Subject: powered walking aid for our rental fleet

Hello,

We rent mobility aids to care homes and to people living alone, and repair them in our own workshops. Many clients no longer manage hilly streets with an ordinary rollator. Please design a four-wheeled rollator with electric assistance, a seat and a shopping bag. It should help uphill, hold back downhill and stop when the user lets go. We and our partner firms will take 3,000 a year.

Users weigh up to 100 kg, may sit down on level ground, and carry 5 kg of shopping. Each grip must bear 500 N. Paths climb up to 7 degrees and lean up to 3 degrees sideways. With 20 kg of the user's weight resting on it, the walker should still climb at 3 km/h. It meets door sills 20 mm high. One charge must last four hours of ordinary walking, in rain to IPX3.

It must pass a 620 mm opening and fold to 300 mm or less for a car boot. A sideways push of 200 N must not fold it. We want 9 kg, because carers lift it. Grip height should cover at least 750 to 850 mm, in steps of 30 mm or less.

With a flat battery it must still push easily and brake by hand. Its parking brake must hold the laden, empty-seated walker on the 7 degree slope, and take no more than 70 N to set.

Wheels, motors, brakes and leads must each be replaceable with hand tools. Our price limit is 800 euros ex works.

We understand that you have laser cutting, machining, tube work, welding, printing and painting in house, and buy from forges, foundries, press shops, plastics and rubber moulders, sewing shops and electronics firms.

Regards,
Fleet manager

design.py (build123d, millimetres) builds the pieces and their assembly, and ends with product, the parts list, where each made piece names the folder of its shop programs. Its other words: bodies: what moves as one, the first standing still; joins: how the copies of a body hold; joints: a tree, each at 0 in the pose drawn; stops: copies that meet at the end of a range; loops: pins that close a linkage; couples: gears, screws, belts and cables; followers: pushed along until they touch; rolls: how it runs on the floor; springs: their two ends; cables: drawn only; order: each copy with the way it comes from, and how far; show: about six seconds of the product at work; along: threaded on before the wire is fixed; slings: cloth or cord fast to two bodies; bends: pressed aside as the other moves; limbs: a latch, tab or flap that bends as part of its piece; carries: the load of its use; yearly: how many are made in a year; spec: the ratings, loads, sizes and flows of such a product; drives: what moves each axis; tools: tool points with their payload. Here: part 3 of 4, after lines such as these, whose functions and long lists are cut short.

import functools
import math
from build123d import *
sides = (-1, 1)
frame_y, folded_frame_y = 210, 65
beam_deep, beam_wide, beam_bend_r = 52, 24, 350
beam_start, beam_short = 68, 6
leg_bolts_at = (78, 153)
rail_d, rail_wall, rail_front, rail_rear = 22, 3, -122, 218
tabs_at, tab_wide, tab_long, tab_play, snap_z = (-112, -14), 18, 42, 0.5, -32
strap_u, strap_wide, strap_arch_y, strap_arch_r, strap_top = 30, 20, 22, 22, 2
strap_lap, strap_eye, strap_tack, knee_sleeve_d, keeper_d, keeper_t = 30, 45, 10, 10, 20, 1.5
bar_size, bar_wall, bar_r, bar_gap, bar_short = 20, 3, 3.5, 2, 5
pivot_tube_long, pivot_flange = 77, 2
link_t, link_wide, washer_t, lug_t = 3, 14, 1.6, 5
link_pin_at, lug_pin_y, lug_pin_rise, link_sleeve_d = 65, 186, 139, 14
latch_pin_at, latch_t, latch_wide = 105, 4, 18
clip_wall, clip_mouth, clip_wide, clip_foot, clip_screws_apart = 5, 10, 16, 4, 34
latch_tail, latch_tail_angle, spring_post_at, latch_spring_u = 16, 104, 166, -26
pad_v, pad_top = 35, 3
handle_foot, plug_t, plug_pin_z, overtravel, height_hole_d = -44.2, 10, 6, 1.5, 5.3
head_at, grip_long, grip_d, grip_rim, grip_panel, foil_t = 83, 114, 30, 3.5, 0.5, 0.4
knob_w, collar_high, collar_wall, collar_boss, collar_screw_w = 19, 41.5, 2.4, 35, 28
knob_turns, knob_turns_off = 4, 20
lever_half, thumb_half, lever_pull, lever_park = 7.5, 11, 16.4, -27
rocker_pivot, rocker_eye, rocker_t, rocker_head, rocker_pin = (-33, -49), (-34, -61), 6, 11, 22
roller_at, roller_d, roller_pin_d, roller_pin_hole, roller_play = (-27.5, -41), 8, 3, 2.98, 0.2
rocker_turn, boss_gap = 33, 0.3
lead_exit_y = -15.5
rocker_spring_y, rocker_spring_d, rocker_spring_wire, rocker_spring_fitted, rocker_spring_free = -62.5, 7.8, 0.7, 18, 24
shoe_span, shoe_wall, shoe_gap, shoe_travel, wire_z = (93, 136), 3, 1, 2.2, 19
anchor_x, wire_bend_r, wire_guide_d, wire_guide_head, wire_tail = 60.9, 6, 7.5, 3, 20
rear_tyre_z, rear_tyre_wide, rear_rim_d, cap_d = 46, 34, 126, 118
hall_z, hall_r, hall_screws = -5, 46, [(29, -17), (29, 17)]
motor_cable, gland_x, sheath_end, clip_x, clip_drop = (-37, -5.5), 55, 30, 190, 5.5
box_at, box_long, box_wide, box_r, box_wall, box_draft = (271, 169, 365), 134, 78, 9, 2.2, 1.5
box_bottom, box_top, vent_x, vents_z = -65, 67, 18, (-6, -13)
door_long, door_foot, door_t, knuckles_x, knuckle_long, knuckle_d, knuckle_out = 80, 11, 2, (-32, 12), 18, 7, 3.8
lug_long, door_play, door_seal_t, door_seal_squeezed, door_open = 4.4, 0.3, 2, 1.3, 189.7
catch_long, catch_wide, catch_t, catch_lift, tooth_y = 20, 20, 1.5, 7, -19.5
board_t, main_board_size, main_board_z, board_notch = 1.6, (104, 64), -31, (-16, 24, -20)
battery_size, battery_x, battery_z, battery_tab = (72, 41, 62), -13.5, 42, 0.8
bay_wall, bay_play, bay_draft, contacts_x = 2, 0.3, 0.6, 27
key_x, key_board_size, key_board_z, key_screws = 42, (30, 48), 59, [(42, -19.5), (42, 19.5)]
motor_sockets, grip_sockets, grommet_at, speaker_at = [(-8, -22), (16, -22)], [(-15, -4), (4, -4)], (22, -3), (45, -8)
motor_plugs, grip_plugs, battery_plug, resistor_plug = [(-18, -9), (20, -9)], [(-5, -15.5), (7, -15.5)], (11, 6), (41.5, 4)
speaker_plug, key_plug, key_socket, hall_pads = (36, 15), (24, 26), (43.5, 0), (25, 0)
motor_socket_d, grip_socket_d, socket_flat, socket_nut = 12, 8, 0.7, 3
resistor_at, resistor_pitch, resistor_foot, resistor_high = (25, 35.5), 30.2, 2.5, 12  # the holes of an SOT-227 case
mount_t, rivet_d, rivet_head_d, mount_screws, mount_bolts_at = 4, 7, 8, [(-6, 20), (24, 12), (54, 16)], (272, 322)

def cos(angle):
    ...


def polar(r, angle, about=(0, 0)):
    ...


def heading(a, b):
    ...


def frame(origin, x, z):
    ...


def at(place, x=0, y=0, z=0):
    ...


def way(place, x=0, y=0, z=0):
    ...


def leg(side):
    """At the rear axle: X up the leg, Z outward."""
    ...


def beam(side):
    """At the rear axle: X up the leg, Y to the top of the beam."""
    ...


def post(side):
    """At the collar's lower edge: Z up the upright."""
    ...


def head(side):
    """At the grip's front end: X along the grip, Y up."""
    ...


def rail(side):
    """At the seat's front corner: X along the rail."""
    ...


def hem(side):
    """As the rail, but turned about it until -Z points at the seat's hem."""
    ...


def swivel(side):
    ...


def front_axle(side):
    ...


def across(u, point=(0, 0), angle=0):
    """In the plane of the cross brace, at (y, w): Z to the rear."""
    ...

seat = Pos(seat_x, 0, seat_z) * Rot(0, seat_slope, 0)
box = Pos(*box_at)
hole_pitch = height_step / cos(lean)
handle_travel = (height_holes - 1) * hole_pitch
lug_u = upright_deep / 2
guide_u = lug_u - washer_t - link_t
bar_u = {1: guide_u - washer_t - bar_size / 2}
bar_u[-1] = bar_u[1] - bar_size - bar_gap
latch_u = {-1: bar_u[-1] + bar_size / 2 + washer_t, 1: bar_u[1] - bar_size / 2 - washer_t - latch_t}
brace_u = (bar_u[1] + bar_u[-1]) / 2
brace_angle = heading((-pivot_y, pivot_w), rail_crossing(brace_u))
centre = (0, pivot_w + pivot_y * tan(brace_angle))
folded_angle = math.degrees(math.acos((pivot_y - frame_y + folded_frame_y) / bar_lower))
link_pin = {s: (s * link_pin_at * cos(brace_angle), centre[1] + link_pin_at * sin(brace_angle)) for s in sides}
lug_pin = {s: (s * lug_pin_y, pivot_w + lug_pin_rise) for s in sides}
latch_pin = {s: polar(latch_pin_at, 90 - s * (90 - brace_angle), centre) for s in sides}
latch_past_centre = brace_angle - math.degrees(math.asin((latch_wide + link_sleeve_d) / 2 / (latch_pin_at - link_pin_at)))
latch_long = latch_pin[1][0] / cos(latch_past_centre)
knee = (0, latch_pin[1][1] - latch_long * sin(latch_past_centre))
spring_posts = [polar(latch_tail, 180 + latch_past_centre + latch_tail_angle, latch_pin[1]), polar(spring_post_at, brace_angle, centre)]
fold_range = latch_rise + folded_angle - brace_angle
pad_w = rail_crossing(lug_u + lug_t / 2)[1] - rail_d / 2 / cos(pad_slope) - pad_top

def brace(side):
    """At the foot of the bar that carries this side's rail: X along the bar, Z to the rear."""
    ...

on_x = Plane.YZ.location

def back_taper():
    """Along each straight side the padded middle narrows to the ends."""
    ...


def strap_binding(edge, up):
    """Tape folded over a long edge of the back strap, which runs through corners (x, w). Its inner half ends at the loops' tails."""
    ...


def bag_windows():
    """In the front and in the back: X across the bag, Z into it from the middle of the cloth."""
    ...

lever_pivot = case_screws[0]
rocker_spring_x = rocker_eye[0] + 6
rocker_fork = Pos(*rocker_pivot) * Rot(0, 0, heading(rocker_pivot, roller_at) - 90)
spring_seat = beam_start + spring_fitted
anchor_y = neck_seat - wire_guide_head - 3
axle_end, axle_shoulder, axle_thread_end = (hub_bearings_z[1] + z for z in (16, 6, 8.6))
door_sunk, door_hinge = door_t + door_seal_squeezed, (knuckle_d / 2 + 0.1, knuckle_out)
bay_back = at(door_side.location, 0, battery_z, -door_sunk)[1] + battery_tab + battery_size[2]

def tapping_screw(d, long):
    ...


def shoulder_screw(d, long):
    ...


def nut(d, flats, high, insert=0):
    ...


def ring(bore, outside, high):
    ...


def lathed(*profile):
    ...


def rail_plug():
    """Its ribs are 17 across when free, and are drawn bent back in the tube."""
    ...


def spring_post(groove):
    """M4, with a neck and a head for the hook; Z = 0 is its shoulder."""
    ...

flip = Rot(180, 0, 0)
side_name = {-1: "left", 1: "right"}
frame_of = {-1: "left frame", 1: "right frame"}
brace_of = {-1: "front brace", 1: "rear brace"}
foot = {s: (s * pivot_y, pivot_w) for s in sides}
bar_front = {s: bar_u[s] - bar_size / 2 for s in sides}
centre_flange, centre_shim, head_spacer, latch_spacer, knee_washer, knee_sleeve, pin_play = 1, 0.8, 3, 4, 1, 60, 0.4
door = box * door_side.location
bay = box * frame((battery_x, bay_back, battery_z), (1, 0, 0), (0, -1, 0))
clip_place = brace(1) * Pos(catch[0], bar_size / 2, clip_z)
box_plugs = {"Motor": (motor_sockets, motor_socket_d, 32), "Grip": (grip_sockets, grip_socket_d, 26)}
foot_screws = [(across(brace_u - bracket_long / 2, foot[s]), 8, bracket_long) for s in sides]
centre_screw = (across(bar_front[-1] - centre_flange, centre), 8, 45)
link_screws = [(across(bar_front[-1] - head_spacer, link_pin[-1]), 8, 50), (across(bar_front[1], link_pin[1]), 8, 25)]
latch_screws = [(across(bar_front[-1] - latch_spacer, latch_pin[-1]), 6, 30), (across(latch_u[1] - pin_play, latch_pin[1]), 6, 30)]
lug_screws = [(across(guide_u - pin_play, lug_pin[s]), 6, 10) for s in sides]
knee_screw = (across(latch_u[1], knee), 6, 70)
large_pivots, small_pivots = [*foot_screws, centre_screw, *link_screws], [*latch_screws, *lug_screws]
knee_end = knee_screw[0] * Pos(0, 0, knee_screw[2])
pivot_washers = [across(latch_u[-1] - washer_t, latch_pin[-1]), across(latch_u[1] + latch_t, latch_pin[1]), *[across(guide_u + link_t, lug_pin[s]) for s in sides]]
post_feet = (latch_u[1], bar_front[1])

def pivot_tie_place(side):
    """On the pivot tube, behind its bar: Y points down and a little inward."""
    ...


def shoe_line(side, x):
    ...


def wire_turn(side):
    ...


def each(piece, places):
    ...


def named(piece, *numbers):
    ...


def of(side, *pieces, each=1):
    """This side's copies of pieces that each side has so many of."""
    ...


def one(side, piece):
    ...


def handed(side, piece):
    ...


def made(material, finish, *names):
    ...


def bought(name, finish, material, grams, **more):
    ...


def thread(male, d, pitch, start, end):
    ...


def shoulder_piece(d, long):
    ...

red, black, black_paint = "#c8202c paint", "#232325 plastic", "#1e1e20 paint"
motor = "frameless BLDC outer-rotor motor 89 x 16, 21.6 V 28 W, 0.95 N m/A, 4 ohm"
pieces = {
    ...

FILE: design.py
    **made("structural steel S355", "black zinc steel", "Guide link", "Latch link", "Latch spring link", "Seat batten"),
    **made("sintered steel", "zinc steel", "Brake cam", "Rocker"),
    **made("sintered steel", "steel", "Brake roller"),
    **made("fabric", "#342b2f fabric", "Seat", "Back strap", "Bag body", "Bag side"),
    **made("fabric", "#1e1e20 fabric", "Pull strap", "Bag tab"),
    **made("fabric", "#57575b fabric", "Front mesh", "Rear mesh"),
    **made("PA6-GF30", black, "Collar", "Lever case", "Lever cover", "Brake lever", "Left brake shoe", "Right brake shoe", "Wire guide", "Fork", "Front wheel"),
    **made("acetal (POM)", black, "Pivot bush", "Guide plug"),
    **made("TPU", "#5e585a plastic", "Grip"),
    **made("TPU", black, "Fold clip"),
    **made("ASA", "#d02832 plastic", "Grip disc", "Hub cap"),
    **made("rubber EPDM", "black rubber", "Front tyre", "Rear tyre", "Rail pad"),
    **made("rubber NBR", "black rubber", "Hub seal"),
    **made("foam", "black rubber", "Door seal"),
    **made("aluminium A380", black_paint, "Left drive housing", "Right drive housing", "Wheel hub"),
    **made("alloy steel 42CrMo4", "zinc steel", "Caster stem"),
    **made("bolt steel 23MnB4", "zinc steel", "Drive axle"),
    **made("aluminium 6061-T6", "aluminium", "Wheel spacer", "Axle spacer"),
    **made("stainless spring steel 301", "stainless steel", "Brake spring", "Rocker spring", "Latch spring"),
    **made("ASA", black, "Box base", "Box top", "Battery door"),
    **made("silicone", "#9fb29a plastic", "Keypad"),
    **made("PET", "#3c3c40 plastic", "Key film"),
    **made("FR4", "green", "Main board", "Key board", "Hall board"),
    "Foot screw": shoulder_piece(*foot_screws[0][1:]),
    "Centre screw": shoulder_piece(*centre_screw[1:]),
    "Front link screw": shoulder_piece(*link_screws[0][1:]),
    "Rear link screw": shoulder_piece(*link_screws[1][1:]),
    "Latch screw": shoulder_piece(*latch_screws[0][1:]),
    "Lug screw": shoulder_piece(*lug_screws[0][1:]),
    "Knee screw": shoulder_piece(*knee_screw[1:]),
    "Washer M6": {"bought": "ISO7089 M6"},
    "Washer M5": {"bought": "ISO7089 M5"},
    "Pivot nut M6": {"bought": "ISO7040 M6"},
    "Pivot nut M5": {"bought": "ISO7040 M5"},
    "Pivot washer": {"bought": "NYLON M6"},
    "Link washer": {"bought": "NYLON M8"},
    "Centre bush": bought("flanged plain bearing 8 x 10 x 5.5, steel-backed PTFE", "zinc steel", "steel DC01", 1.7),
    "Thrust washer": bought("thrust washer 16 x 30 x 2, acetal", black, "acetal (POM)", 1.4),
    "Centre shim": bought("shim ring DIN 988 8 x 14 x 0.8", "stainless steel", "stainless steel 304", 0.6),
    "Head spacer": bought("nylon spacer 8.2 x 14 x 3", black, "PA6", 0.3),
    "Link sleeve": bought("nylon spacer 8.2 x 14 x 22", black, "PA6", 2.5),
    "Latch spacer": bought("nylon spacer 6.2 x 12 x 4", black, "PA6", 0.4),
    "Knee washer": bought("nylon washer 6.2 x 12 x 1", black, "PA6", 0.1),
    "Knee sleeve": bought("nylon spacer 6.2 x 10 x 60", black, "PA6", 3.3),
    "Strap keeper": bought("large washer DIN 522, 5.3 x 20 x 1.5", "stainless steel", "stainless steel 304", 3.5),
    **{f"{name} bag binding": bought("polyester binding tape 32", "#1e1e20 fabric", "fabric", 5) for name in ("Left", "Right")},
    **{f"{name} strap binding": bought("polyester binding tape 20", "#1e1e20 fabric", "fabric", 5) for name in ("Lower", "Upper")},
    **{f"{name} post, thread lock": bought(f"spring anchor post M4 x {long}", "stainless steel", "stainless steel 303", long / 6, threads=[thread(True, 4, 0.7, (0, 0, 0), (0, 0, -4))])
       for name, long in (("Tail", 13), ("Bar", 19))},
    "Clip screw": {"bought": "TAPPING 3.5x9.5"},
    "Rail plug": bought("domed ribbed tube plug 22 x 3", black, "HDPE", 3),
    "Cloth screw": {"bought": "TAPPING 3.5x13"},
    "Strap washer": {"bought": "ISO7089 M4"},
    "Bag rivet": {"bought": "RIVET 4x3"},
    # Every ball bearing is sealed on both sides, 2RS
    "Lower swivel bearing outer": {"bought": "BEARING 6901"},
    "Lower swivel bearing inner": {"bought": "BEARING 6901"},
    "Upper swivel bearing outer": {"bought": "BEARING 6800"},
    "Upper swivel bearing inner": {"bought": "BEARING 6800"},
    "Stem clip": {"bought": "DIN6799 8"},
    "Socket screw, thread lock": {"bought": "ISO7380 M4x6"},
    "Wheel bearing outer": {"bought": "BEARING 608"},
    "Wheel bearing inner": {"bought": "BEARING 608"},
    "Fork sleeve": bought("knurled compression limiter 8.2 x 10 x 4", "stainless steel", "stainless steel 304", 0.8),
    "Front axle bolt": {"bought": "ISO7380 M8x60"},
    "Front axle nut": {"bought": "ISO7040 M8"},
    "Hub bearing outer": {"bought": "BEARING 6001"},
    "Hub bearing inner": {"bought": "BEARING 6001"},
    "Axle washer": bought("shim ring DIN 988 10 x 16 x 2", "zinc steel", "spring steel", 1.9),
    "Axle nut, thread lock": {"bought": "ISO4035 M10"},
    "Stator": bought(motor, "copper", "electrical steel M400-50A", 435),
    "Magnet ring": bought(motor, "zinc steel", "steel DC01", 184),
    "Hall screw": {"bought": "TAPPING 2.9x6.5"},
    "Motor grommet": bought("cable sleeve 5 x 7 x 22, EPDM", "black rubber", "rubber EPDM", 0.7),
    "Leg bolt": {"bought": "ISO4762 M5x60"},
    "Leg nut": {"bought": "ISO7040 M5"},
    "Cable adjuster": bought("brake cable adjuster M6 x 30", "chrome", "brass C360", 7, threads=[thread(True, 6, 1, (0, 0, 19), (0, 0, -11))]),
    "Jam nut": {"bought": "ISO4035 M6"},
    "Wire anchor": bought("brake wire screw nipple 6 x 11", "chrome", "brass C360", 1.8, threads=[thread(False, 4, 0.7, (0, 0, 7), (0, 0, 0.2))]),
    "Anchor screw": {"bought": "ISO4026 M4x5"},
    "Wire end cap": bought("crimp end cap for brake wire 1.5", "aluminium", "aluminium 1050-H14", 0.1),
    "Wire nipple": bought("brake wire barrel nipple 5 x 6", "zinc steel", "zinc", 0.8),
    "Sheath ferrule": bought("brake sheath ferrule 7 x 20", "chrome", "brass C360", 3),
    "Rocker pin": {"bought": "ISO2338 4x22"},
    "Roller pin": {"bought": "ISO2338 3x12"},
    "Lever screw": {"bought": "ISO7045 M4x30"},
    "Lever nut, thread lock": {"bought": "ISO4032 M4"},
    "Clamp screw": {"bought": "TAPPING 4.2x13"},
    "Grip sensor": bought("capacitive grip sensor foil 3.3 V with touch controller", "copper", "PET", 4),
    "Height knob": bought("star knob DIN 6336, M8 x 35 with dog point 5 x 4", black, "PA6-GF30", 24, threads=[thread(True, 8, 1.25, (0, 0, 31), (0, 0, 0))]),
    "Plug pin": bought("spring pin ISO 8752 4 x 20", "stainless steel", "stainless spring steel 301", 1.3),
    "Knob insert": {"bought": "INSERT M8x10"},
    "Collar screw": {"bought": "TAPPING 2.9x6.5"},
    "Stop screw, thread lock": {"bought": "ISO7380 M3x6"},
    "Stop washer": {"bought": "ISO7089 M3"},
    "Battery": bought("lithium-ion battery pack 21.6 V 2.5 Ah, 6S1P 18650, with protection board and thermistor", "#3a3a3e plastic", "PC-ABS V0", 340),
    "Battery contacts": bought("sealed snap-in battery blade connector, 3 poles, 10 A", black, "PA6-GF30 V0", 4),
    "Speaker": bought("waterproof speaker 23 mm, 8 ohm 0.5 W", black, "ABS", 5),
    "Box seal": bought("foam cord ring 125 x 1.5, closed-cell EPDM", "black rubber", "foam", 0.3),
    "Hinge pin": bought("centre-grooved pin ISO 8742 3 x 18", "stainless steel", "stainless steel 303", 1),
    "Brake resistor": bought("braking resistor 10 ohm 120 W, thick film SOT-227 with NTC thermistor, potted IP65, with lead", black, "PBT-GF30 V0", 30),
    "Resistor screw, thread lock": {"bought": "ISO7380 M4x6"},
    "Motor socket": bought("rear-mounted hub motor panel socket with leads, M12 x 1 with flat, 3 x 15 A and 6 x 2 A, IP66", black, "PA6-GF30 V0", 6, threads=[thread(True, 12, 1, (0, 0, box_wall), (0, 0, -7))]),
    "Motor socket nut": bought("panel nut M12 x 1", "chrome", "brass C360", 2, threads=[thread(False, 12, 1, (0, 0, 0), (0, 0, socket_nut))]),
    "Motor plug": bought("moulded hub motor plug, 3 x 15 A and 6 x 2 A, IP66", black, "PVC", 5),
    "Grip socket": bought("rear-mounted sensor panel socket with leads, M8 x 0.5 with flat, 3 poles, IP66", black, "PA6-GF30 V0", 2, threads=[thread(True, 8, 0.5, (0, 0, box_wall), (0, 0, -7))]),
    "Grip socket nut": bought("panel nut M8 x 0.5", "chrome", "brass C360", 1, threads=[thread(False, 8, 0.5, (0, 0, 0), (0, 0, socket_nut))]),
    "Grip plug": bought("moulded sensor plug, 3 poles, IP66", black, "PVC", 2),
    "Box screw": {"bought": "TAPPING 2.9x13"},
    "Screw seal": bought("sealing washer 2.7 x 5.8 x 1, EPDM", "black rubber", "rubber EPDM", 0.03),
    "Board screw": {"bought": "TAPPING 2.9x9.5"},
    "Key board screw": {"bought": "TAPPING 2.2x6.5"},
    "Bracket screw": {"bought": "TAPPING 3.5x13"},
    "Bracket bolt": {"bought": "ISO7380 M5x16"},
    "Rivet nut": bought("knurled blind rivet nut M5, small countersunk head", "zinc steel", "steel DC01", 1.5, threads=[thread(False, 5, 0.8, (0, 0, -4), (0, 0, -10))]),
    "Cable clip": bought("push-in cable clip 5, for a 5 hole", black, "PA6", 0.4),
    **{name: bought(f"cable tie 2.5 x {long}", black, "PA6", 0.3) for name, long in (("Brace tie", 140), ("Pivot tie", 140), ("Drive tie", 100), ("Resistor lead tie", 100), ("Grip lead tie", 100))},
    "Box grommet": bought("grommet 5 x 9, EPDM", "black rubber", "rubber EPDM", 0.5),
}
for name, piece in pieces.items():
    if piece.get("bought", "").startswith(("ISO", "TAPPING", "DIN", "RIVET")):
        piece["finish"] = "blackened stainless steel" if name.startswith(("Lever", "Clamp", "Front axle")) else "stainless steel"
pieces["Drive axle"]["threads"] = [thread(True, 10, 1.5, (0, 0, axle_end), (0, 0, axle_thread_end))]

box_copies = ["Box bracket-1", "Box base-1", "Box seal-1", "Box top-1", "Keypad-1", "Key film-1", "Main board-1", "Key board-1", "Battery contacts-1", "Speaker-1",
              "Brake resistor-1", "Box grommet-1", "Resistor lead tie-1",
              *[c for piece in ("Box screw", "Screw seal", "Board screw") for c in named(piece, 1, 2, 3, 4)], *named("Bracket screw", 1, 2, 3),
              *[c for piece in ("Key board screw", "Bracket bolt", "Rivet nut", "Hinge pin", "Resistor screw, thread lock") for c in named(piece, 1, 2)],
              *[c for lead in box_plugs for part in ("socket", "socket nut", "plug") for c in named(f"{lead} {part}", 1, 2)]]
bar_of = {-1: "Front bar-1", 1: "Rear bar-1"}
link_screw_of = {-1: "Front link screw-1", 1: "Rear link screw-1"}
bodies, joins, joints, stops, loops, couples, followers, springs, drives = {}, [], [], [], [], [], [], [], []

for s in sides:
    n, k = side_name[s], 1 + (s > 0)
    bodies[frame_of[s]] = [
        handed(s, "beam"), handed(s, "drive housing"), f"Washer M5-{k + 2}", f"Pivot nut M5-{k + 2}", f"Pivot washer-{k + 2}",
        *of(s, "Front leg", "Upright", "Pivot bracket", "Link lug", "Rail pad", "Foot screw", "Washer M6", "Pivot nut M6", "Lug screw", "Caster socket", "Drive axle", "Axle spacer",
            "Axle washer", "Axle nut, thread lock", "Stator", "Hall board", "Hub seal", "Motor grommet", "Wire guide", "Wire anchor", "Anchor screw", "Wire end cap", "Brake spring",
            "Lower swivel bearing outer", "Upper swivel bearing outer",
            "Collar", "Knob insert", "Collar screw", "Stop screw, thread lock", "Stop washer", "Cable clip", "Drive tie"),
        *of(s, "Grip lead tie", "Socket screw, thread lock", "Hub bearing inner", "Hall screw", "Leg bolt", "Leg nut", each=2), *(box_copies if s > 0 else [])]
    bodies[brace_of[s]] = [bar_of[s], link_screw_of[s], f"Washer M6-{k + 3}", f"Pivot nut M6-{k + 3}",
                           *of(s, "Pivot tube", "Seat rail", "Link washer", "Latch screw", "Latch spacer", "Washer M5", "Pivot nut M5", "Pivot washer"),
                           *of(s, "Pivot bush", "Rail plug", "Centre bush", "Seat batten", each=2), *of(s, "Cloth screw", each=5)[:4], one(s, "Brace tie"), one(-s, "Pivot tie")]
    bodies[f"{n} bag side"] = [one(s, "Bag side"), handed(s, "bag binding"), *of(s, "Bag tab", "Bag rivet", each=2)]
    bodies[f"{n} guide"] = of(s, "Guide link")
    bodies[f"{n} caster"] = [*of(s, "Fork", "Caster stem", "Lower swivel bearing inner", "Upper swivel bearing inner", "Stem clip", "Front axle bolt", "Front axle nut"),
                             *of(s, "Wheel bearing inner", "Fork sleeve", each=2), *of(s, "Wheel spacer", each=3)]
    bodies[f"{n} front wheel"] = [*of(s, "Front wheel", "Front tyre"), *of(s, "Wheel bearing outer", each=2)]
    bodies[f"{n} rear wheel"] = [*of(s, "Wheel hub", "Rear tyre", "Hub cap", "Magnet ring"), *of(s, "Hub bearing outer", each=2)]
    bodies[f"{n} shoe"] = [handed(s, "brake shoe"), *of(s, "Cable adjuster", "Jam nut")]
    bodies[f"{n} handle"] = [*of(s, "Handle tube", "Guide plug", "Plug pin", "Grip", "Grip disc", "Grip sensor", "Lever case", "Lever cover", "Clamp screw", "Sheath ferrule",
                                 "Rocker pin", "Rocker spring"), *of(s, "Lever screw", "Lever nut, thread lock", each=3), of(s, "Cloth screw", each=5)[4], one(s, "Strap washer")]
    bodies[f"{n} lever"] = of(s, "Brake lever", "Brake cam")
    bodies[f"{n} rocker"] = of(s, "Rocker", "Roller pin", "Wire nipple")
    bodies[f"{n} roller"] = of(s, "Brake roller")
    bodies[f"{n} knob"] = of(s, "Height knob")

    joins += [[handed(s, "beam"), one(s, piece), "weld"] for piece in ("Front leg", "Upright", "Pivot bracket")]
    joins += [[bar_of[s], one(s, piece), "weld"] for piece in ("Pivot tube", "Seat rail")]
    joins += [[one(s, a), one(s, b), how] for a, b, how in (
        ("Front leg", "Upright", "weld"), ("Link lug", "Upright", "weld"), ("Rail pad", "Link lug", "press"), ("Front tyre", "Front wheel", "glue"), ("Rear tyre", "Wheel hub", "glue"),
        ("Hub cap", "Wheel hub", "snap"), ("Magnet ring", "Wheel hub", "glue"), ("Plug pin", "Handle tube", "press"), ("Grip disc", "Grip", "press"), ("Grip sensor", "Handle tube", "glue"),
        ("Grip", "Grip sensor", "glue"), ("Knob insert", "Collar", "press"),
        ("Brake lever", "Brake cam", "overmould"), ("Fork", "Caster stem", "overmould"), ("Roller pin", "Rocker", "press"),
        ("Lower swivel bearing outer", "Caster socket", "press"), ("Upper swivel bearing outer", "Caster socket", "press"))]
    joins += [[one(s, piece), handed(s, "drive housing"), how] for piece, how in (("Drive axle", "press"), ("Stator", "glue"), ("Hub seal", "glue"), ("Motor grommet", "press"), ("Wire guide", "press"))]
    joins += [[copy, seat_, "press"] for piece, seat_ in (("Pivot bush", one(s, "Pivot tube")), ("Rail plug", one(s, "Seat rail")), ("Fork sleeve", one(s, "Fork")),
                                                          ("Centre bush", bar_of[s]), ("Wheel bearing outer", one(s, "Front wheel")),
                                                          ("Hub bearing outer", one(s, "Wheel hub"))) for copy in of(s, piece, each=2)]
    joins += [[one(s, "Cable clip"), handed(s, "beam"), "snap"], [one(s, "Brace tie"), bar_of[s], "tie"], [one(-s, "Pivot tie"), one(s, "Pivot tube"), "tie"]]
    joins += [["Bag body-1", one(s, "Bag side"), "sew"], *[[handed(s, "bag binding"), cloth, "sew"] for cloth in ("Bag body-1", one(s, "Bag side"))]]

    loose_knob = {f"{n} knob": 360 * knob_turns}
    joints += [
        {"name": f"{n} drive", "type": "hinge", "on": frame_of[s], "moves": f"{n} rear wheel", "at": at(leg(s), z=rear_tyre_z), "axis": [0, -1, 0]},
        {"name": f"{n} swivel", "type": "hinge", "on": frame_of[s], "moves": f"{n} caster", "at": at(swivel(s)), "axis": [0, 0, 1]},
        {"name": f"{n} front wheel", "type": "hinge", "on": f"{n} caster", "moves": f"{n} front wheel", "at": at(front_axle(s)), "axis": [0, -1, 0]},
        {"name": f"{n} knob", "type": "screw", "on": frame_of[s], "moves": f"{n} knob", "at": at(post(s), collar_boss, 0, knob_w), "axis": way(post(s), 1), "pitch": 1.25,
         "range": [0, 360 * knob_turns_off], "comes_out": True},
        {"name": f"{n} height", "type": "slide", "on": frame_of[s], "moves": f"{n} handle", "at": at(post(s)), "axis": way(post(s), z=1), "range": [-handle_travel - overtravel, overtravel],
         "after": loose_knob, "holds_by": of(s, "Height knob", "Handle tube")},
        {"name": f"{n} lever", "type": "hinge", "on": f"{n} handle", "moves": f"{n} lever", "at": at(head(s), *lever_pivot), "axis": way(head(s), z=1), "range": [lever_park, lever_pull],
         "holds_by": of(s, "Brake roller", "Brake cam")},
        {"name": f"{n} rocker", "type": "hinge", "on": f"{n} handle", "moves": f"{n} rocker", "at": at(head(s), *rocker_pivot), "axis": way(head(s), z=1), "range": [0, rocker_turn]},
        {"name": f"{n} roller", "type": "hinge", "on": f"{n} rocker", "moves": f"{n} roller", "at": at(head(s), *roller_at), "axis": way(head(s), z=1)},
        {"name": f"{n} shoe", "type": "slide", "on": frame_of[s], "moves": f"{n} shoe", "at": at(leg(s), shoe_span[0]), "axis": way(leg(s), -1), "range": [0, shoe_travel]},
        {"name": f"{n} bag side", "type": "hinge", "on": brace_of[s], "moves": f"{n} bag side", "at": at(rail(s), tabs_at[0]), "axis": way(rail(s), -s), "slack": True},
        {"name": f"{n} guide", "type": "hinge", "on": frame_of[s], "moves": f"{n} guide", "at": at(across(guide_u, lug_pin[s])), "axis": way(post(s), 1)}]
    stops += [{"joint": f"{n} height", "at": overtravel, "between": of(s, "Guide plug", "Stop screw, thread lock")},
              {"joint": f"{n} height", "at": -handle_travel - overtravel, "between": [one(s, "Guide plug"), handed(s, "beam")]},
              *[{"joint": f"{n} lever", "at": end, "between": of(s, "Brake lever", stop)} for end, stop in ((lever_park, "Lever case"), (lever_pull, "Grip"))],
              {"joint": f"{n} shoe", "at": 0, "between": [handed(s, "brake shoe"), of(s, "Leg nut", each=2)[1]]},
              {"joint": f"{n} shoe", "at": shoe_travel, "between": [handed(s, "brake shoe"), one(s, "Rear tyre")]}]  # the brake is on
    loops += [{"between": [f"{n} guide", brace_of[s]], "at": at(across(guide_u, link_pin[s])), "axis": way(post(s), 1)}]
    followers += [{"joint": f"{n} rocker", "between": of(s, "Brake roller", "Brake cam"), "toward": -1}]
    couples += [{"follows": f"{n} shoe", "drive": f"{n} rocker", "ratio": shoe_travel / rocker_turn, "cable": True}]
    springs += [{"copy": one(s, "Brake spring"), "from": [frame_of[s], at(shoe_line(s, beam_start))], "to": [f"{n} shoe", at(shoe_line(s, spring_seat))]}]
    springs += [{"copy": one(s, "Rocker spring"), "from": [f"{n} rocker", at(head(s), rocker_spring_x, rocker_spring_y)],
                 "to": [f"{n} handle", at(head(s), rocker_spring_x + rocker_spring_fitted, rocker_spring_y)]}]
    drives += [{"joint": f"{n} drive", "by": of(s, "Stator", "Magnet ring"), "rated": 2, "peak": 3.6, "speed": 1272}]  # 6 km/h, at no load

bodies["rear brace"] += ["Centre screw-1", "Thrust washer-1", "Centre shim-1", "Washer M6-3", "Pivot nut M6-3", "Seat-1", "Fold clip-1", *named("Clip screw", 1, 2),
                         "Bar post, thread lock-1", "Latch spring-1"]
bodies["front brace"] += ["Head spacer-1", "Link sleeve-1"]
bag_meshes = ["Front mesh-1", "Rear mesh-1"]
bodies["left bag side"] += ["Bag body-1", *bag_meshes]
bodies["right latch"] = ["Latch spring link-1", "Tail post, thread lock-1", "Knee screw-1", "Knee washer-1", "Knee sleeve-1", "Strap keeper-1", "Pivot nut M5-5", "Pull strap-1"]
bodies["left latch"] = ["Latch link-1"]
bodies["battery door"] = ["Battery door-1", "Door seal-1"]
bodies["battery"] = ["Battery-1"]
strap_bindings = ["Lower strap binding-1", "Upper strap binding-1"]
bodies["left handle"] += ["Back strap-1", *strap_bindings]
joins += [[copy, cloth, "sew"] for copies, cloth in ((strap_bindings, "Back strap-1"), (bag_meshes, "Bag body-1")) for copy in copies]
joins += [["Keypad-1", "Box top-1", "press"], ["Key film-1", "Box top-1", "glue"], ["Door seal-1", "Battery door-1", "glue"], ["Speaker-1", "Box base-1", "glue"],
          ["Battery contacts-1", "Box top-1", "snap"], ["Box grommet-1", "Box base-1", "press"],
          *[[f"{piece}-{k}", seat_, "press"] for k in (1, 2) for piece, seat_ in (("Rivet nut", "Right beam-1"), ("Hinge pin", "Box top-1"))],
          *[[f"{lead} plug-{k}", f"{lead} socket-{k}", "press"] for k in (1, 2) for lead in box_plugs]]
rearward = way(post(0), 1)
joints = [
    {"name": "left foot", "type": "hinge", "on": "left frame", "moves": "rear brace", "at": at(across(brace_u, foot[-1])), "axis": rearward},
    {"name": "brace centre", "type": "hinge", "on": "rear brace", "moves": "front brace", "at": at(across(brace_u, centre)), "axis": rearward},
    {"name": "right foot", "type": "hinge", "on": "front brace", "moves": "right frame", "at": at(across(brace_u, foot[1])), "axis": rearward},
    # The strap pulls the latch up and lifts the walker, so that its wheels can move inward
    {"name": "fold", "type": "hinge", "on": "rear brace", "moves": "right latch", "at": at(across(latch_u[1], latch_pin[1])), "axis": way(post(0), -1), "range": [0, fold_range], "lifted": True,
     "holds_by": ["Latch link-1", "Link sleeve-1"]},
    {"name": "latch knee", "type": "hinge", "on": "right latch", "moves": "left latch", "at": at(across(latch_u[-1], knee)), "axis": rearward},
    *joints,
    {"name": "battery door", "type": "hinge", "on": "right frame", "moves": "battery door", "at": at(door, 0, *door_hinge), "axis": [1, 0, 0], "range": [0, door_open],
     "after": {"door catch": catch_lift}, "holds_by": ["Battery door-1", "Box top-1"]},
    {"name": "battery", "type": "slide", "on": "right frame", "moves": "battery", "at": at(bay), "axis": way(bay, z=1), "range": [0, box_wide], "comes_out": True,
     "after": {"door catch": catch_lift, "battery door": door_open}}]
limbs = [{"name": "door catch", "of": "Battery door-1", "box": [[-catch_wide, box_top - 3, -catch_long - 4], [catch_wide, box_top + 2, -door_t - 0.2]],
          "at": at(door, 0, box_top - catch_t / 2, -door_t - 0.2), "axis": [1, 0, 0], "range": [0, catch_lift]}]
loops += [{"between": ["left latch", "front brace"], "at": at(across(latch_u[-1], latch_pin[-1])), "axis": rearward}]
stops += [{"joint": "fold", "at": 0, "between": ["Latch link-1", "Link sleeve-1"]}, {"joint": "fold", "at": fold_range, "between": ["Link sleeve-1", "Fold clip-1"]},
          {"joint": "battery door", "at": 0, "between": ["Door seal-1", "Box top-1"]}, {"joint": "battery door", "at": door_open, "between": ["Battery door-1", "Box base-1"]},
          {"joint": "battery", "at": 0, "between": ["Battery-1", "Box top-1"]}]
springs += [{"copy": "Latch spring-1", "from": ["right latch", at(across(latch_spring_u, spring_posts[0]))], "to": ["rear brace", at(across(latch_spring_u, spring_posts[1]))]}]


def cable(d, finish, *points):
    """Through (body, place) in turn; at each it heads between the runs before and after."""
    spots = [Vector(p) for _, p in points]
    runs = [(b - a).normalized() for a, b in zip(spots, spots[1:])]
    ways = [(before + after).normalized() for before, after in zip([runs[0], *runs], [*runs, runs[-1]])]
    return {"d": d, "finish": finish, "through": [[body, list(p), [round(v, 4) for v in w]] for (body, p), w in zip(points, ways)]}


def on(body, place, *points):
    return [(body, at(place, *p)) for p in points]


def bow(s, inward=0):
    """The free loop from a lever housing, round the front of the handle and down beside the bag."""
    ahead = 20 * (s > 0)
    upper, lower = [(207, 235, 806), (151, 241, 771)], [(87, 234, 714), (42, 216, 642), (21, 200, 572), (16, 185, 511), (27, 172, 447), (58 - ahead, 161, 385), (64 - ahead, 162, 345)]
    return [(body, (x, s * (y - inward), z)) for body, points in ((f"{side_name[s]} handle", upper), (frame_of[s], lower)) for x, y, z in points]


def lead_ties(s):
    """Round the brake cable and the grip's lead, at two places of the loop."""
    spots = [Vector(point) for _, point in bow(s, 1.55)]
    runs = [(b - a).normalized() for a, b in zip(spots, spots[1:])]
    return [frame(spots[k], Vector(0, 1, 0).project_to_plane(Plane((0, 0, 0), z_dir=runs[k - 1] + runs[k])), runs[k - 1] + runs[k]) for k in (2, 5)]


def under_pivot(s, d, inward):
    """The tie keeps brake cable and grip lead off the caster: the slack of a lowered handle bows forward."""
    wrap = [(2.5, 26, -24), (0.3, 5, -6), (0.5, 0, 6), (6, 0, 19)]
    return on(brace_of[-s], pivot_tie_place(s), *[(*polar((rail_d + d) / 2 + off, 90 - s * (inward + angle)), z) for off, angle, z in wrap])


def brake_cables(s):
    """A stainless wire in a lined sheath. The wire's end is pushed through the guide, drawn taut, clamped, cut and capped."""
    turn_down = [polar(wire_bend_r, angle, (wire_bend_r, -wire_bend_r)) for angle in range(90, 181, 30)]
    shoe, side, y = f"{side_name[s]} shoe", frame_of[s], rocker_eye[1]
    sheath = [*on(f"{side_name[s]} handle", head(s), (-54, y), (-63, y)), *bow(s), *under_pivot(s, 5, -3.5), *on(side, Pos(), (182, s * 204, 245), (260, s * 229, 216)),
              *on(shoe, leg(s), (235, -s * 12, wire_z + 1), (shoe_span[1] + 31, 0, wire_z), (shoe_span[1] + 21, 0, wire_z))]
    return [cable(5, "black rubber", *sheath),
            cable(1.5, "stainless steel", *on(f"{side_name[s]} rocker", head(s), (rocker_eye[0] - 2.5, y)), *sheath, *on(shoe, leg(s), (spring_seat, 0, wire_z))),
            cable(1.5, "stainless steel", *on(shoe, leg(s), (spring_seat, 0, wire_z)),
                  *on(side, wire_turn(s), (wire_bend_r + 3, 0), *turn_down, (0, -wire_bend_r - 3), (0, anchor_y), (0, anchor_y - wire_tail)))]


def under_leg(s):
    clipped = [(clip_x + x, -s * (beam_deep / 2 + clip_drop), 0) for x in (6, -6)]
    return on(frame_of[s], leg(s), *clipped, *[(x, s * motor_cable[0], motor_cable[1] - out) for x, out in ((leg_bolts_at[1], 2), (leg_bolts_at[0], 2), (62, 0), (sheath_end, 0))])


def motor_leads(s):
    """From the end of the sheath to the windings, and to the Hall board's pads; the bare end goes in from outside, and is soldered before the stator goes on."""
    y, z = motor_cable
    windings = [(sheath_end, y, z), (24, y, z + 0.5), (16, -35, -2), (8, -33, 2.5)]
    hall = [(sheath_end, y, z), (25, y + 1, z), (18, -27, -3), (15.5, -9, -1.5), (17, -2.2, -0.5), (21, 0, -0.5), (*hall_pads, hall_z + board_t + 0.6)]
    windings, hall = (on(frame_of[s], leg(s), *[(u, s * v, w) for u, v, w in points]) for points in (windings, hall))
    return [*pair(1.6, ("blue plastic", "yellow plastic"), (0, 1, 0), *windings), *pair(1.2, ("red plastic", "grey plastic"), (0, 1, 0), *hall)]


def pair(d, finishes, apart, *points):
    """Two cores side by side."""
    return [cable(d, finish, *[(body, tuple(Vector(p) + Vector(apart) * (hand * d / 2))) for body, p in points]) for hand, finish in zip(sides, finishes)]


def from_plug(lead, k):
    points, _, long = box_plugs[lead]
    return on("right frame", box, *[(*points[k], box_bottom - long - down) for down in (0, 3)])


brace_tie_at, half_bar = 85, bar_size / 2
brace_tie_line = [(-half_bar, -half_bar, bar_r), (half_bar, -half_bar, bar_r), (half_bar, half_bar, 3), (5, half_bar + 5, 2), (-5, half_bar + 5, 2), (-half_bar, half_bar, 3)]


def over_brace(d, aside):
    """From the right foot to the left one: tied to the back of each bar, with a loop under the centre pivot."""
    behind = bar_u[1] + half_bar + 6.5

    def along(s):
        return on(brace_of[s], brace(s), *[(x, s * aside, half_bar + d / 2) for x in (brace_tie_at - 6, brace_tie_at + 6)]) + on(brace_of[s], brace(s), (140, s * aside, behind - aside - bar_u[s]))
    return [*along(-1), *on("rear brace", post(0), (behind + 4 - aside, 0, centre[1] - 20 + aside)), *along(1)[::-1]]


def grip_lead(s):
    inside = on(f"{side_name[s]} handle", head(s), (-0.5, -12.6), (-8, -12.8), (-19, -13), (-27, lead_exit_y), (-33, lead_exit_y), (-42, -21), (-54, -38, -s * 4), (-70, -56, -s * 10))
    return [*inside, *bow(s, 4.2), *under_pivot(s, 3, 14)]


def in_box(*points):
    return on("right frame", box, *points)


def inner_lead(d, k, sockets, plugs, lane, plug_high):
    """From a panel socket up through the board's notch, and over to its plug with slack to hold it clear."""
    (x0, y0), (x1, y1), y, crown = sockets[k], plugs[k], board_notch[2] - 6.5, board_top + plug_high + 7 * d
    return cable(d, "grey plastic", *in_box((x0, y0, box_bottom + 9), (x0, y0, box_bottom + 12), ((x0 + lane) / 2, (y0 + y) / 2, -43), (lane, y, main_board_z), (lane, y - 2, crown - 3.5 * d),
                                            ((lane + x1) / 2, (y + y1) / 2 - 1, crown), (x1, y1, crown - 3.5 * d), (x1, y1, board_top + plug_high)))


# Supply: the 21.6 V pack feeds the main board through its blade connector, a 10 A fuse (7.8 A peak) and a MOSFET that the power key latches; off, it draws 6 uA.
# 21.6 V: two MAX22208 bridges, 2.1 A rated and 3.8 A peak each, by one cable a motor (three phases, five Hall wires); each phase's current is measured.
# 21.6 V: the brake resistor, 10 ohm, by its own lead. Above 25.5 V its chopper burns up to 65 W (2.6 A); both motors, braking with 2 N m at 6 km/h, feed back 53 W.
# Its thermistor shares that lead: at 60 C the controller slows to 2.4 km/h, where the windings take all the braking power, and at 80 C it cuts the supply.
# 3.3 V, 0.3 A, from a step-down converter: controller, motion sensor, key board, speaker driver, and through a 0.2 A resettable fuse the Hall boards and grip sensors.
# There is no stop button: letting go of a grip brakes both motors. Holding the power key cuts the supply without the controller, and after a watchdog reset pull-downs turn the bridges off.
board_top, red_black = main_board_z + board_t, ("red plastic", "black rubber")
# Slack to lift the box's top clear and reach the plugs
behind_bay = (battery_x + contacts_x, bay_back + 5.2)
battery_loop = [(*behind_bay, battery_z), (*behind_bay, 22), (8, 28, 11), (-12, 22, 10), (-34, 20, 10), (-44, 10, 10), (-34, 1, 11), (-10, 3, 11), (6, 4, 8), (*battery_plug, -4)]
key_loop = [(44, -16, 22), (44, -22, 4), (44, -8, -4), (44, 6, 6), (42, 12, 24), (34, 23, 20), (26, 26, 4)]
resistor_lead = [(24, 28, box_bottom - mount_t - resistor_high), (24, 28, -84), (23.7, 23.5, -95), (23, 12.5, -99.5), (22.3, 1.5, -95), (*grommet_at, -84), (*grommet_at, -70), (*grommet_at, -55)]
cables = [
    *[c for s in sides for c in (*brake_cables(s), *motor_leads(s))],
    cable(5, "black rubber", *from_plug("Motor", 1), *on("right frame", Pos(), (290, 151, 243), (305, 169, 208), (334, 194, 172)), *under_leg(1)),
    cable(5, "black rubber", *from_plug("Motor", 0), *on("right frame", Pos(), (256, 147, 250), (238, 147, 244), (218, 147, 253), (185, 146, 284), (139, 138, 326)), *over_brace(5, 2),
          *on("left frame", Pos(), (139, -148, 328), (190, -180, 296), (270, -192, 238), (318, -198, 190)), *under_leg(-1)),
    cable(3, "black rubber", *grip_lead(1), *on("right frame", Pos(), (160, 164, 286), (215, 163, 260), (238, 165, 253), (252, 165, 259)), *from_plug("Grip", 0)[::-1]),
    cable(3, "black rubber", *grip_lead(-1), *on("rear brace", Pos(), (136, -161, 302), (137, -140, 312), (127, -126, 336)), *over_brace(3, -2)[::-1],
          *on("right frame", Pos(), (144, 140, 316), (190, 154, 268), (240, 157, 241), (268, 162, 251)), *from_plug("Grip", 1)[::-1]),
    *[inner_lead(3, k, motor_sockets, motor_plugs, x, 8.5) for k, x in enumerate((-11, 18))],
    *[inner_lead(2, k, grip_sockets, grip_plugs, x, 6) for k, x in enumerate((-3, 7))],
    cable(5, "black rubber", *in_box(*resistor_lead)),
    *pair(1.6, red_black, (0, 1.3, 0), *in_box(resistor_lead[-1], (25, -2, -46), (36, 1, -42), (52, 4, -41), (58, 4, -31), (57, 4, -17), (49, 4, -11), (*resistor_plug, -16),
                                              (*resistor_plug, board_top + 8))),
    *pair(2.2, red_black, (1, 0, 0.6), *in_box(*battery_loop, (*battery_plug, board_top + 11))),
    *pair(1.2, red_black, (0, 1.7, 0), *in_box((*speaker_at, box_bottom + box_wall + 5), (47, -6, -50), (55, 4, -48), (58, 13, -34), (55, 15, -16), (44, 15, -10), (*speaker_plug, -16),
                                              (*speaker_plug, board_top + 6))),
    *pair(2, red_black, (0.8, 0.6, 0), *in_box((*key_socket, key_board_z - 5.7), (*key_socket, key_board_z - 16), *key_loop, (*key_plug, board_top + 16), (*key_plug, board_top + 4.2))),
]


def put(copies, direction=None, travel=30, **more):
    return {"put": [copies] if isinstance(copies, str) else copies, **({"from": list(direction), "travel": travel} if direction else {}), **more}


def group(name, *steps):
    return {"group": name, "steps": list(steps)}


up, down, forward = (0, 0, 1), (0, 0, -1), way(post(0), -1)


def bearing(s, piece, k):
    return [of(s, f"{piece} bearing {part}", each=2)[k] for part in ("outer", "inner")]


def frame_steps(s):
    return [put(handed(s, "beam")), put(of(s, "Upright"), way(post(s), z=1)), put(of(s, "Front leg"), (-1, 0, 0), 60), put(of(s, "Pivot bracket"), (0, -s, 0)),
            put(of(s, "Link lug"), rearward), put(of(s, "Rail pad"), way(post(s), z=1))]


def brace_steps(s):
    bushes, centres = of(s, "Pivot bush", each=2), of(s, "Centre bush", each=2)
    return [put(bar_of[s]), put(of(s, "Pivot tube"), way(brace(s), -1)), put(of(s, "Seat rail"), way(brace(s), 1)),
            put([bushes[0], centres[0]], forward), put([bushes[1], centres[1]], rearward)]


def pivot_steps(screw, washer, nut_, travel):
    return [put(screw, forward, travel), put(washer, rearward, 15), put(nut_, rearward, 15)]


def caster_steps(s):
    n, out, inward, spacers = side_name[s], (0, s, 0), (0, -s, 0), of(s, "Wheel spacer", each=3)
    return [group(f"{n} front wheel", put(of(s, "Front wheel")), put(of(s, "Front tyre"), out, 40), put(bearing(s, "Wheel", 0), inward), put(spacers[1], out), put(bearing(s, "Wheel", 1), out)),
            group(f"{n} fork", put(of(s, "Caster stem")), put(of(s, "Fork"), down), *[put(sleeve, side, 10) for sleeve, side in zip(of(s, "Fork sleeve", each=2), (out, inward))]),
            group(f"{n} caster", put(of(s, "Caster socket")), *[put(of(s, f"{end} swivel bearing outer", f"{end} swivel bearing inner"), side) for end, side in (("Lower", down), ("Upper", up))],
                  put(f"@{n} fork", down, 100), put(of(s, "Stem clip"), (-1, 0, 0), 20), put(f"@{n} front wheel", down, 130), put([spacers[0], spacers[2]], down, 20),
                  put(of(s, "Front axle bolt"), out, 65), put(of(s, "Front axle nut"), inward)),
            put(f"@{n} caster", down, 80), put(of(s, "Socket screw, thread lock", each=2)[0], (0, -1, 0), 10), put(of(s, "Socket screw, thread lock", each=2)[1], (0, 1, 0), 10)]


def drive_steps(s):
    n, out, inward, along, top = side_name[s], (0, s, 0), (0, -s, 0), way(leg(s), 1), way(beam(s), y=1)
    return [group(f"{n} rear wheel", put(of(s, "Wheel hub")), put(of(s, "Rear tyre"), out, 40), put(of(s, "Magnet ring"), inward), put(bearing(s, "Hub", 0), inward, 40),
                  put(of(s, "Axle spacer"), out), put(bearing(s, "Hub", 1), out)),
            group(f"{n} drive", put(handed(s, "drive housing")), put(of(s, "Drive axle"), inward, 80), put(of(s, "Motor grommet"), along, 30), put(of(s, "Drive tie"), in_place="tied"),
                  put(of(s, "Wire guide"), way(beam(s), y=-1), 40), put(of(s, "Hub seal"), out, 45), put(of(s, "Hall board"), out, 40),
                  put(of(s, "Hall screw", each=2), out, 45), put(of(s, "Stator"), out, 65), put(f"@{n} rear wheel", out, 70), put(of(s, "Axle washer"), out),
                  put(of(s, "Axle nut, thread lock"), out), put(of(s, "Hub cap"), out)),
            group(f"{n} shoe", put(handed(s, "brake shoe")), put(of(s, "Jam nut"), along), put(of(s, "Cable adjuster"), along, 40)),
            put(f"@{n} shoe", way(leg(s), -1), 110), put(of(s, "Brake spring"), way(leg(s), -1)), put(f"@{n} drive", way(leg(s), -1), 110),
            put(of(s, "Leg bolt", each=2), top, 65), put(of(s, "Leg nut", each=2), way(beam(s), y=-1), 15)]


def handle_steps(s):
    n, axis, back, near, far = side_name[s], way(post(s), z=-1), way(head(s), 1), (0, -1, 0), (0, 1, 0)
    return [group(f"{n} rocker", put(of(s, "Rocker")), put(of(s, "Brake roller"), way(head(s) * rocker_fork, y=1), 10), put(of(s, "Roller pin"), near, 15),
                  put(of(s, "Wire nipple"), near), put(of(s, "Rocker spring"), back, 10)),
            group(f"{n} lever", put(of(s, "Brake cam")), put(of(s, "Brake lever"), back)),
            group(f"{n} collar", put(of(s, "Collar")), put(of(s, "Knob insert"), rearward)),
            group(f"{n} handle", put(of(s, "Handle tube")), put(f"@{n} collar", axis, 100), put(of(s, "Guide plug"), axis), put(of(s, "Plug pin"), near),
                  put(of(s, "Grip sensor"), back, 120), put(of(s, "Grip"), back, 120), put(of(s, "Grip disc"), back),
                  put(of(s, "Lever case"), far), put(of(s, "Rocker pin"), near), put(f"@{n} lever", near), put(f"@{n} rocker", near), put(of(s, "Sheath ferrule"), near),
                  put(of(s, "Lever cover"), near), put(of(s, "Clamp screw"), way(head(s), y=1), 15), put(of(s, "Lever screw", each=3), near, 35),
                  put(of(s, "Lever nut, thread lock", each=3), far)),
            put(f"@{n} handle", way(post(s), z=1), 110), put(of(s, "Collar screw"), forward, 10),
            put(of(s, "Stop washer"), rearward, 10), put(of(s, "Stop screw, thread lock"), rearward, 10), put(of(s, "Height knob"), rearward, 40),
            put(of(s, "Wire anchor"), way(beam(s), y=-1), 35), put(of(s, "Anchor screw"), way(leg(s), 1), 10), put(of(s, "Wire end cap"), way(beam(s), y=-1), 15)]


def rail_steps(s):
    plugs = of(s, "Rail plug", each=2)
    return [put(of(s, "Bag tab", each=2), way(rail(s), -1), 130), put(plugs[0], way(rail(s), -1)), put(plugs[1], way(rail(s), 1))]


def seat_steps(s):
    below = way(hem(s), z=-1)
    return [put(of(s, "Seat batten", each=2), below, 8), put(of(s, "Cloth screw", each=5)[:4], below, 15)]


order = [
    *frame_steps(-1), group("right frame", *frame_steps(1)), group("front brace", *brace_steps(-1)),
    group("cross brace", *brace_steps(1), put("Fold clip-1", way(brace(1), y=1)), put(named("Clip screw", 1, 2), way(brace(1), y=1), 15), put("Bar post, thread lock-1", forward, 10),
          put("Thrust washer-1", forward), put("@front brace", forward, 400), put("Centre shim-1", rearward), *pivot_steps("Centre screw-1", "Washer M6-3", "Pivot nut M6-3", 60),
          put(["Head spacer-1", "Latch spacer-1", "Pivot washer-2"], forward), put("Latch spring link-1", forward), put("Tail post, thread lock-1", forward, 10),
          put([*link_screw_of.values(), *named("Latch screw", 1, 2), "Knee screw-1"], forward, 85), put(["Pivot washer-1", "Latch spacer-2", "Knee washer-1"], rearward, 80),
          put("Latch link-1", rearward, 80), put(["Link sleeve-1", "Knee sleeve-1"], rearward, 80), put(named("Washer M5", 1, 2), rearward, 15), put(named("Pivot nut M5", 1, 2), rearward, 15),
          put(named("Link washer", 1, 2), rearward), put(named("Guide link", 1, 2), rearward), put(named("Washer M6", 4, 5), rearward, 15), put(named("Pivot nut M6", 4, 5), rearward, 15),
          put("Latch spring-1", forward, 15),
          put("Seat-1", in_place="wound"), put("Pull strap-1", in_place="threaded"), put("Strap keeper-1", rearward, 12), put("Pivot nut M5-5", rearward, 12),
          *[step for s in sides for step in seat_steps(s)]),
    put("@cross brace", (0, 1, 0), 60), put("@right frame", (0, 1, 0), 60), *pivot_steps(named("Foot screw", 1, 2), named("Washer M6", 1, 2), named("Pivot nut M6", 1, 2), 105),
    put(named("Pivot washer", 3, 4), way(post(0), z=-1), 20), *pivot_steps(named("Lug screw", 1, 2), named("Washer M5", 3, 4), named("Pivot nut M5", 3, 4), 22),
    *[step for s in sides for step in (*drive_steps(s), *caster_steps(s), *handle_steps(s))],
    group("battery door", put("Battery door-1"), put("Door seal-1", (0, 1, 0))),
    group("box top", put("Box top-1"), put("Key film-1", up), put("Battery contacts-1", (0, -1, 0), 80),
          put("Keypad-1", down, 80), put("Key board-1", down, 80), put(named("Key board screw", 1, 2), down, 80)),
    group("box screws", put(named("Box screw", 1, 2, 3, 4)), put(named("Screw seal", 1, 2, 3, 4), up, 15)),
    group("box bracket", put("Box bracket-1"), put("Brake resistor-1", down), put(named("Resistor screw, thread lock", 1, 2), down, 10)),
    group("box", put("Box base-1"), put("Box grommet-1", down), put([*named("Motor socket", 1, 2), *named("Grip socket", 1, 2)], up, 75),
          put([*named("Motor socket nut", 1, 2), *named("Grip socket nut", 1, 2)], down, 15), put("@box bracket", down), put(named("Bracket screw", 1, 2, 3), down, 15),
          put("Resistor lead tie-1", in_place="tied"), put("Speaker-1", up, 70), put("Main board-1", up, 40), put(named("Board screw", 1, 2, 3, 4), up, 45),
          put("Box seal-1", up, 10), put("@box top", up), put("@box screws", down, 80),
          put("Battery-1", (0, -1, 0), 80), put("@battery door", path=[[0, 0, 2], [0, -30, 0]]), put("Hinge pin-1", (-1, 0, 0), 20), put("Hinge pin-2", (1, 0, 0), 20)),
    put(named("Rivet nut", 1, 2), (0, 1, 0), 15), put("@box", way(beam(1), y=1), 60), put(named("Bracket bolt", 1, 2), (0, 1, 0), 20),
    put([*named("Motor plug", 1, 2), *named("Grip plug", 1, 2)], down, 15),
    *[step for s in sides for step in rail_steps(s)],
    group("bag", put("Bag body-1"), *[put(mesh, way(seat * place, z=1), 10) for mesh, place in zip(bag_meshes, bag_windows())], put("Bag side-1", (0, -1, 0)), put("Bag side-2", (0, 1, 0)),
          put([handed(s, "bag binding") for s in sides], in_place="wound")),
    put("@bag", (-1, 0, 0), 200),
    *[put(of(s, "Bag rivet", each=2), way(rail(s), y=s), 10) for s in sides],
    put("Back strap-1", in_place="wound"),  # it is bound and its loops are sewn first, and they go on the tubes before collar and plug
    put(strap_bindings, in_place="wound"),
    *[step for s in sides for step in (put(of(s, "Strap washer"), (0, s, 0), 10), put(of(s, "Cloth screw", each=5)[4], (0, s, 0), 15))],
    put(named("Cable clip", 1, 2), way(beam(1), y=-1), 10), put([*named("Brace tie", 1, 2), *named("Pivot tie", 1, 2), *named("Grip lead tie", 1, 2, 3, 4)], in_place="tied"),
]


beside_bag = {s: ["Front bar-1", one(-s, "Pivot tube"), of(-s, "Pivot bush", each=2)[0], handed(s, "beam"), *of(s, "Foot screw", "Pivot bracket", "Front leg")] for s in sides}
pressed_aside = [*[["Seat-1", copy] for copy in ("Latch spring link-1", "Latch link-1", "Knee screw-1", "Collar-1", "Height knob-1")], ["Pull strap-1", "Lever cover-2"],
                 *[["Bag body-1", copy] for copy in ("Seat rail-2", "Centre screw-1", "Front link screw-1", "Head spacer-1", "Seat batten-3", "Cloth screw-6", *beside_bag[-1], *beside_bag[1][1:])],
                 *[[cloth, copy] for s in sides for cloth in (one(s, "Bag side"), handed(s, "bag binding")) for copy in beside_bag[s]],
                 *[[handed(s, "bag binding"), "Centre screw-1"] for s in sides], ["Rear mesh-1", "Front leg-2"]]


def folded(angle):
    """The latch's turn with the bars at this angle; the bag keeps hanging from its tabs."""
    latch = math.degrees(math.acos(latch_pin_at * cos(angle) / latch_long)) + latch_past_centre
    return {"fold": latch + angle - brace_angle, "left bag side": angle - brace_angle, "right bag side": angle - brace_angle}


product = {
    "name": "Robot assist walker, a rollator with two driven rear wheels",
    "yearly": 3000,
    "pieces": pieces, "bodies": bodies, "joins": joins, "joints": joints, "stops": stops, "loops": loops, "couples": couples, "followers": followers, "springs": springs, "drives": drives,
    "limbs": limbs,
    "slings": [["Seat-1", "rear brace", "front brace"], *[[cloth, "left bag side", "right bag side"] for cloth in ("Bag body-1", *bag_meshes)],
               ["Pull strap-1", "right latch", "rear brace"], ["Back strap-1", "left handle", "right handle"]],
    "bends": [*pressed_aside, ["Fold clip-1", "Link sleeve-1"], *[of(s, *pieces_) for s in sides for pieces_ in (("Hub seal", "Wheel hub"), ("Rail pad", "Seat rail"))]],
    "rolls": {"along": [-1, 0, 0], "wheels": [[f"{side_name[s]} {joint}", one(s, tyre)] for s in sides for joint, tyre in (("drive", "Rear tyre"), ("front wheel", "Front tyre"))]},
    "cables": cables,
    "order": order,
    "tools": [{"on": "Bag body-1", "at": at(seat, -40, 0, -238), "payload_kg": 5}],
    "carries": [{"on": ["Seat-1"], "newtons": 1000}],
    "show": [{"move": {"roll": 500}, "seconds": 2},
             {"move": {"left lever": lever_pull, "right lever": lever_pull}, "seconds": 0.5},
             {"move": {"left lever": 0, "right lever": 0}, "seconds": 0.5},
             {"move": {"left swivel": 60, "right swivel": 60}, "seconds": 0.7},
             {"move": {"left swivel": 0, "right swivel": 0, "left knob": 360 * knob_turns, "right knob": 360 * knob_turns}, "seconds": 0.7},
             {"move": {"left height": -4 * hole_pitch, "right height": -4 * hole_pitch}, "seconds": 0.8},
             *[{"move": folded(angle), "seconds": 0.3, "steady": True} for angle in (brace_angle + k * (folded_angle - brace_angle) / 5 for k in range(1, 6))]],
    "spec": {"size": [740, 550, None], "grams": 9000, "volts": 21.6, "watts": 12, "run_hours": 4, "ip": 23, "use": "outdoor",
             "loads": [{"on": one(s, "Grip"), "newtons": 500, "way": [0, 0, -1], "at": at(head(s), grip_long / 2)} for s in sides]},
}

if __name__ == "__main__":
    P = {name: globals()["make_" + piece["folder"]]() for name, piece in pieces.items() if "folder" in piece}
    nut_m5, nut_m8, short_screw = nut(5, 8, 4.7, 1.5), nut(8, 13, 6.8, 2.4), tapping_screw(2.9, 6.5)
    bearing_rings = {"6800": (ring(13.4, 19, 5), ring(10, 12.9, 5)), "6901": (ring(16.4, 24, 6), ring(12, 15.8, 6)),
                     "608": (ring(13.1, 22, 7), ring(8, 12.5, 7)), "6001": (ring(17.7, 28, 8), ring(12, 17.1, 8))}
    assembly = Compound(children=[
        beam(-1) * P["Left beam"],  # Left beam-1
        beam(1) * P["Right beam"],  # Right beam-1
        *each(P["Front leg"], [swivel(s) for s in sides]),  # Front leg
        *each(P["Upright"], [post(s) for s in sides]),  # Upright
        *each(P["Pivot bracket"], [post(0) * Pos(brace_u, *foot[s]) * Rot(0, 0, 90 + 90 * s) for s in sides]),  # Pivot bracket
        *each(P["Link lug"], [across(lug_u + lug_t * (s > 0), (s * frame_y, 0)) * Rot(0, 90 + 90 * s, 0) for s in sides]),  # Link lug
        *each(P["Rail pad"], [post(s) * Pos(lug_u + lug_t / 2, -s * pad_v, pad_w) for s in sides]),  # Rail pad
        brace(-1) * P["Front bar"],  # Front bar-1
        brace(1) * P["Rear bar"],  # Rear bar-1
        *each(P["Pivot tube"], [across(brace_u - pivot_tube_long / 2, foot[-s]) for s in sides]),  # Pivot tube
        *each(P["Pivot bush"], [across(brace_u, foot[-s]) * end * Pos(0, 0, -pivot_tube_long / 2) for s in sides for end in (Pos(), flip)]),  # Pivot bush
        *each(P["Seat rail"], [hem(s) * Pos(rail_front, 0) * on_x for s in sides]),  # Seat rail
        *each(rail_plug(), [rail(s) * Pos(x, 0) * on_x * end for s in sides for x, end in ((rail_front, Pos()), (rail_rear, flip))]),  # Rail plug
        *each(lathed((4.05, -centre_flange), (7.5, -centre_flange), (7.5, 0), (5.03, 0), (5.03, 4), (4.8, 4.5), (4.05, 4.5)),
              [across(bar_u[s], centre) * end * Pos(0, 0, -bar_size / 2) for s in sides for end in (Pos(), flip)]),  # Centre bush
        across(bar_front[1] - bar_gap, centre) * ring(16, 30, bar_gap),  # Thrust washer-1
        centre_screw[0] * Pos(0, 0, centre_screw[2] - centre_shim) * ring(8, 14, centre_shim),  # Centre shim-1
        *each(P["Guide link"], [across(guide_u, lug_pin[s], heading(lug_pin[s], link_pin[s])) for s in sides]),  # Guide link
        across(latch_u[-1], latch_pin[-1], heading(latch_pin[-1], knee)) * P["Latch link"],  # Latch link-1
        across(latch_u[1], latch_pin[1], heading(latch_pin[1], knee)) * P["Latch spring link"],  # Latch spring link-1
        across(post_feet[0], spring_posts[0]) * flip * spring_post(post_feet[0] - latch_spring_u),  # Tail post, thread lock-1
        across(post_feet[1], spring_posts[1]) * flip * spring_post(post_feet[1] - latch_spring_u),  # Bar post, thread lock-1
        across(latch_spring_u, spring_posts[0], heading(*spring_posts)) * on_x * P["Latch spring"],  # Latch spring-1
        clip_place * P["Fold clip"],  # Fold clip-1
        *each(tapping_screw(3.5, 9.5), [clip_place * Pos(end * clip_screws_apart / 2, clip_foot) * Rot(-90, 0, 0) for end in sides]),  # Clip screw
        *each(shoulder_screw(*foot_screws[0][1:]), [place * flip for place, _, _ in foot_screws]),  # Foot screw
        centre_screw[0] * flip * shoulder_screw(*centre_screw[1:]),  # Centre screw-1
        link_screws[0][0] * flip * shoulder_screw(*link_screws[0][1:]),  # Front link screw-1
        link_screws[1][0] * flip * shoulder_screw(*link_screws[1][1:]),  # Rear link screw-1
        *each(shoulder_screw(*latch_screws[0][1:]), [place * flip for place, _, _ in latch_screws]),  # Latch screw
        *each(shoulder_screw(*lug_screws[0][1:]), [place * flip for place, _, _ in lug_screws]),  # Lug screw
        knee_screw[0] * flip * shoulder_screw(*knee_screw[1:]),  # Knee screw-1
        *each(ring(6.4, 12, washer_t), [place * Pos(0, 0, long) for place, _, long in large_pivots]),  # Washer M6
        *each(nut(6, 10, 5.2, 1.8), [place * Pos(0, 0, long + washer_t) for place, _, long in large_pivots]),  # Pivot nut M6
        *each(ring(5.3, 10, 1), [place * Pos(0, 0, long) for place, _, long in small_pivots]),  # Washer M5
        knee_end * ring(5.3, keeper_d, keeper_t),  # Strap keeper-1
        *each(nut_m5, [*[place * Pos(0, 0, long + 1) for place, _, long in small_pivots], knee_end * Pos(0, 0, keeper_t)]),  # Pivot nut M5
        *each(ring(6.4, 12, washer_t), pivot_washers),  # Pivot washer
        *each(ring(8.4, 16, washer_t), [across(guide_u - washer_t, link_pin[s]) for s in sides]),  # Link washer
        link_screws[0][0] * ring(8.2, link_sleeve_d, head_spacer),  # Head spacer-1
        across(bar_front[-1] + bar_size, link_pin[-1]) * ring(8.2, link_sleeve_d, bar_size + bar_gap),  # Link sleeve-1
        *each(ring(6.2, 12, latch_spacer), [latch_screws[0][0], across(bar_front[1] + bar_size, latch_pin[1])]),  # Latch spacer
        across(latch_u[1] + latch_t, knee) * ring(6.2, 12, knee_washer),  # Knee washer-1
        knee_end * Pos(0, 0, -knee_sleeve) * ring(6.2, knee_sleeve_d, knee_sleeve),  # Knee sleeve-1
        seat * P["Seat"],  # Seat-1
        across(strap_u) * P["Pull strap"],  # Pull strap-1
        post(0) * P["Back strap"],  # Back strap-1
        post(0) * strap_binding([back_taper()[k] for k in (7, 0, 1)], -1),  # Lower strap binding-1
        post(0) * strap_binding([back_taper()[k] for k in (6, 5, 4)], 1),  # Upper strap binding-1
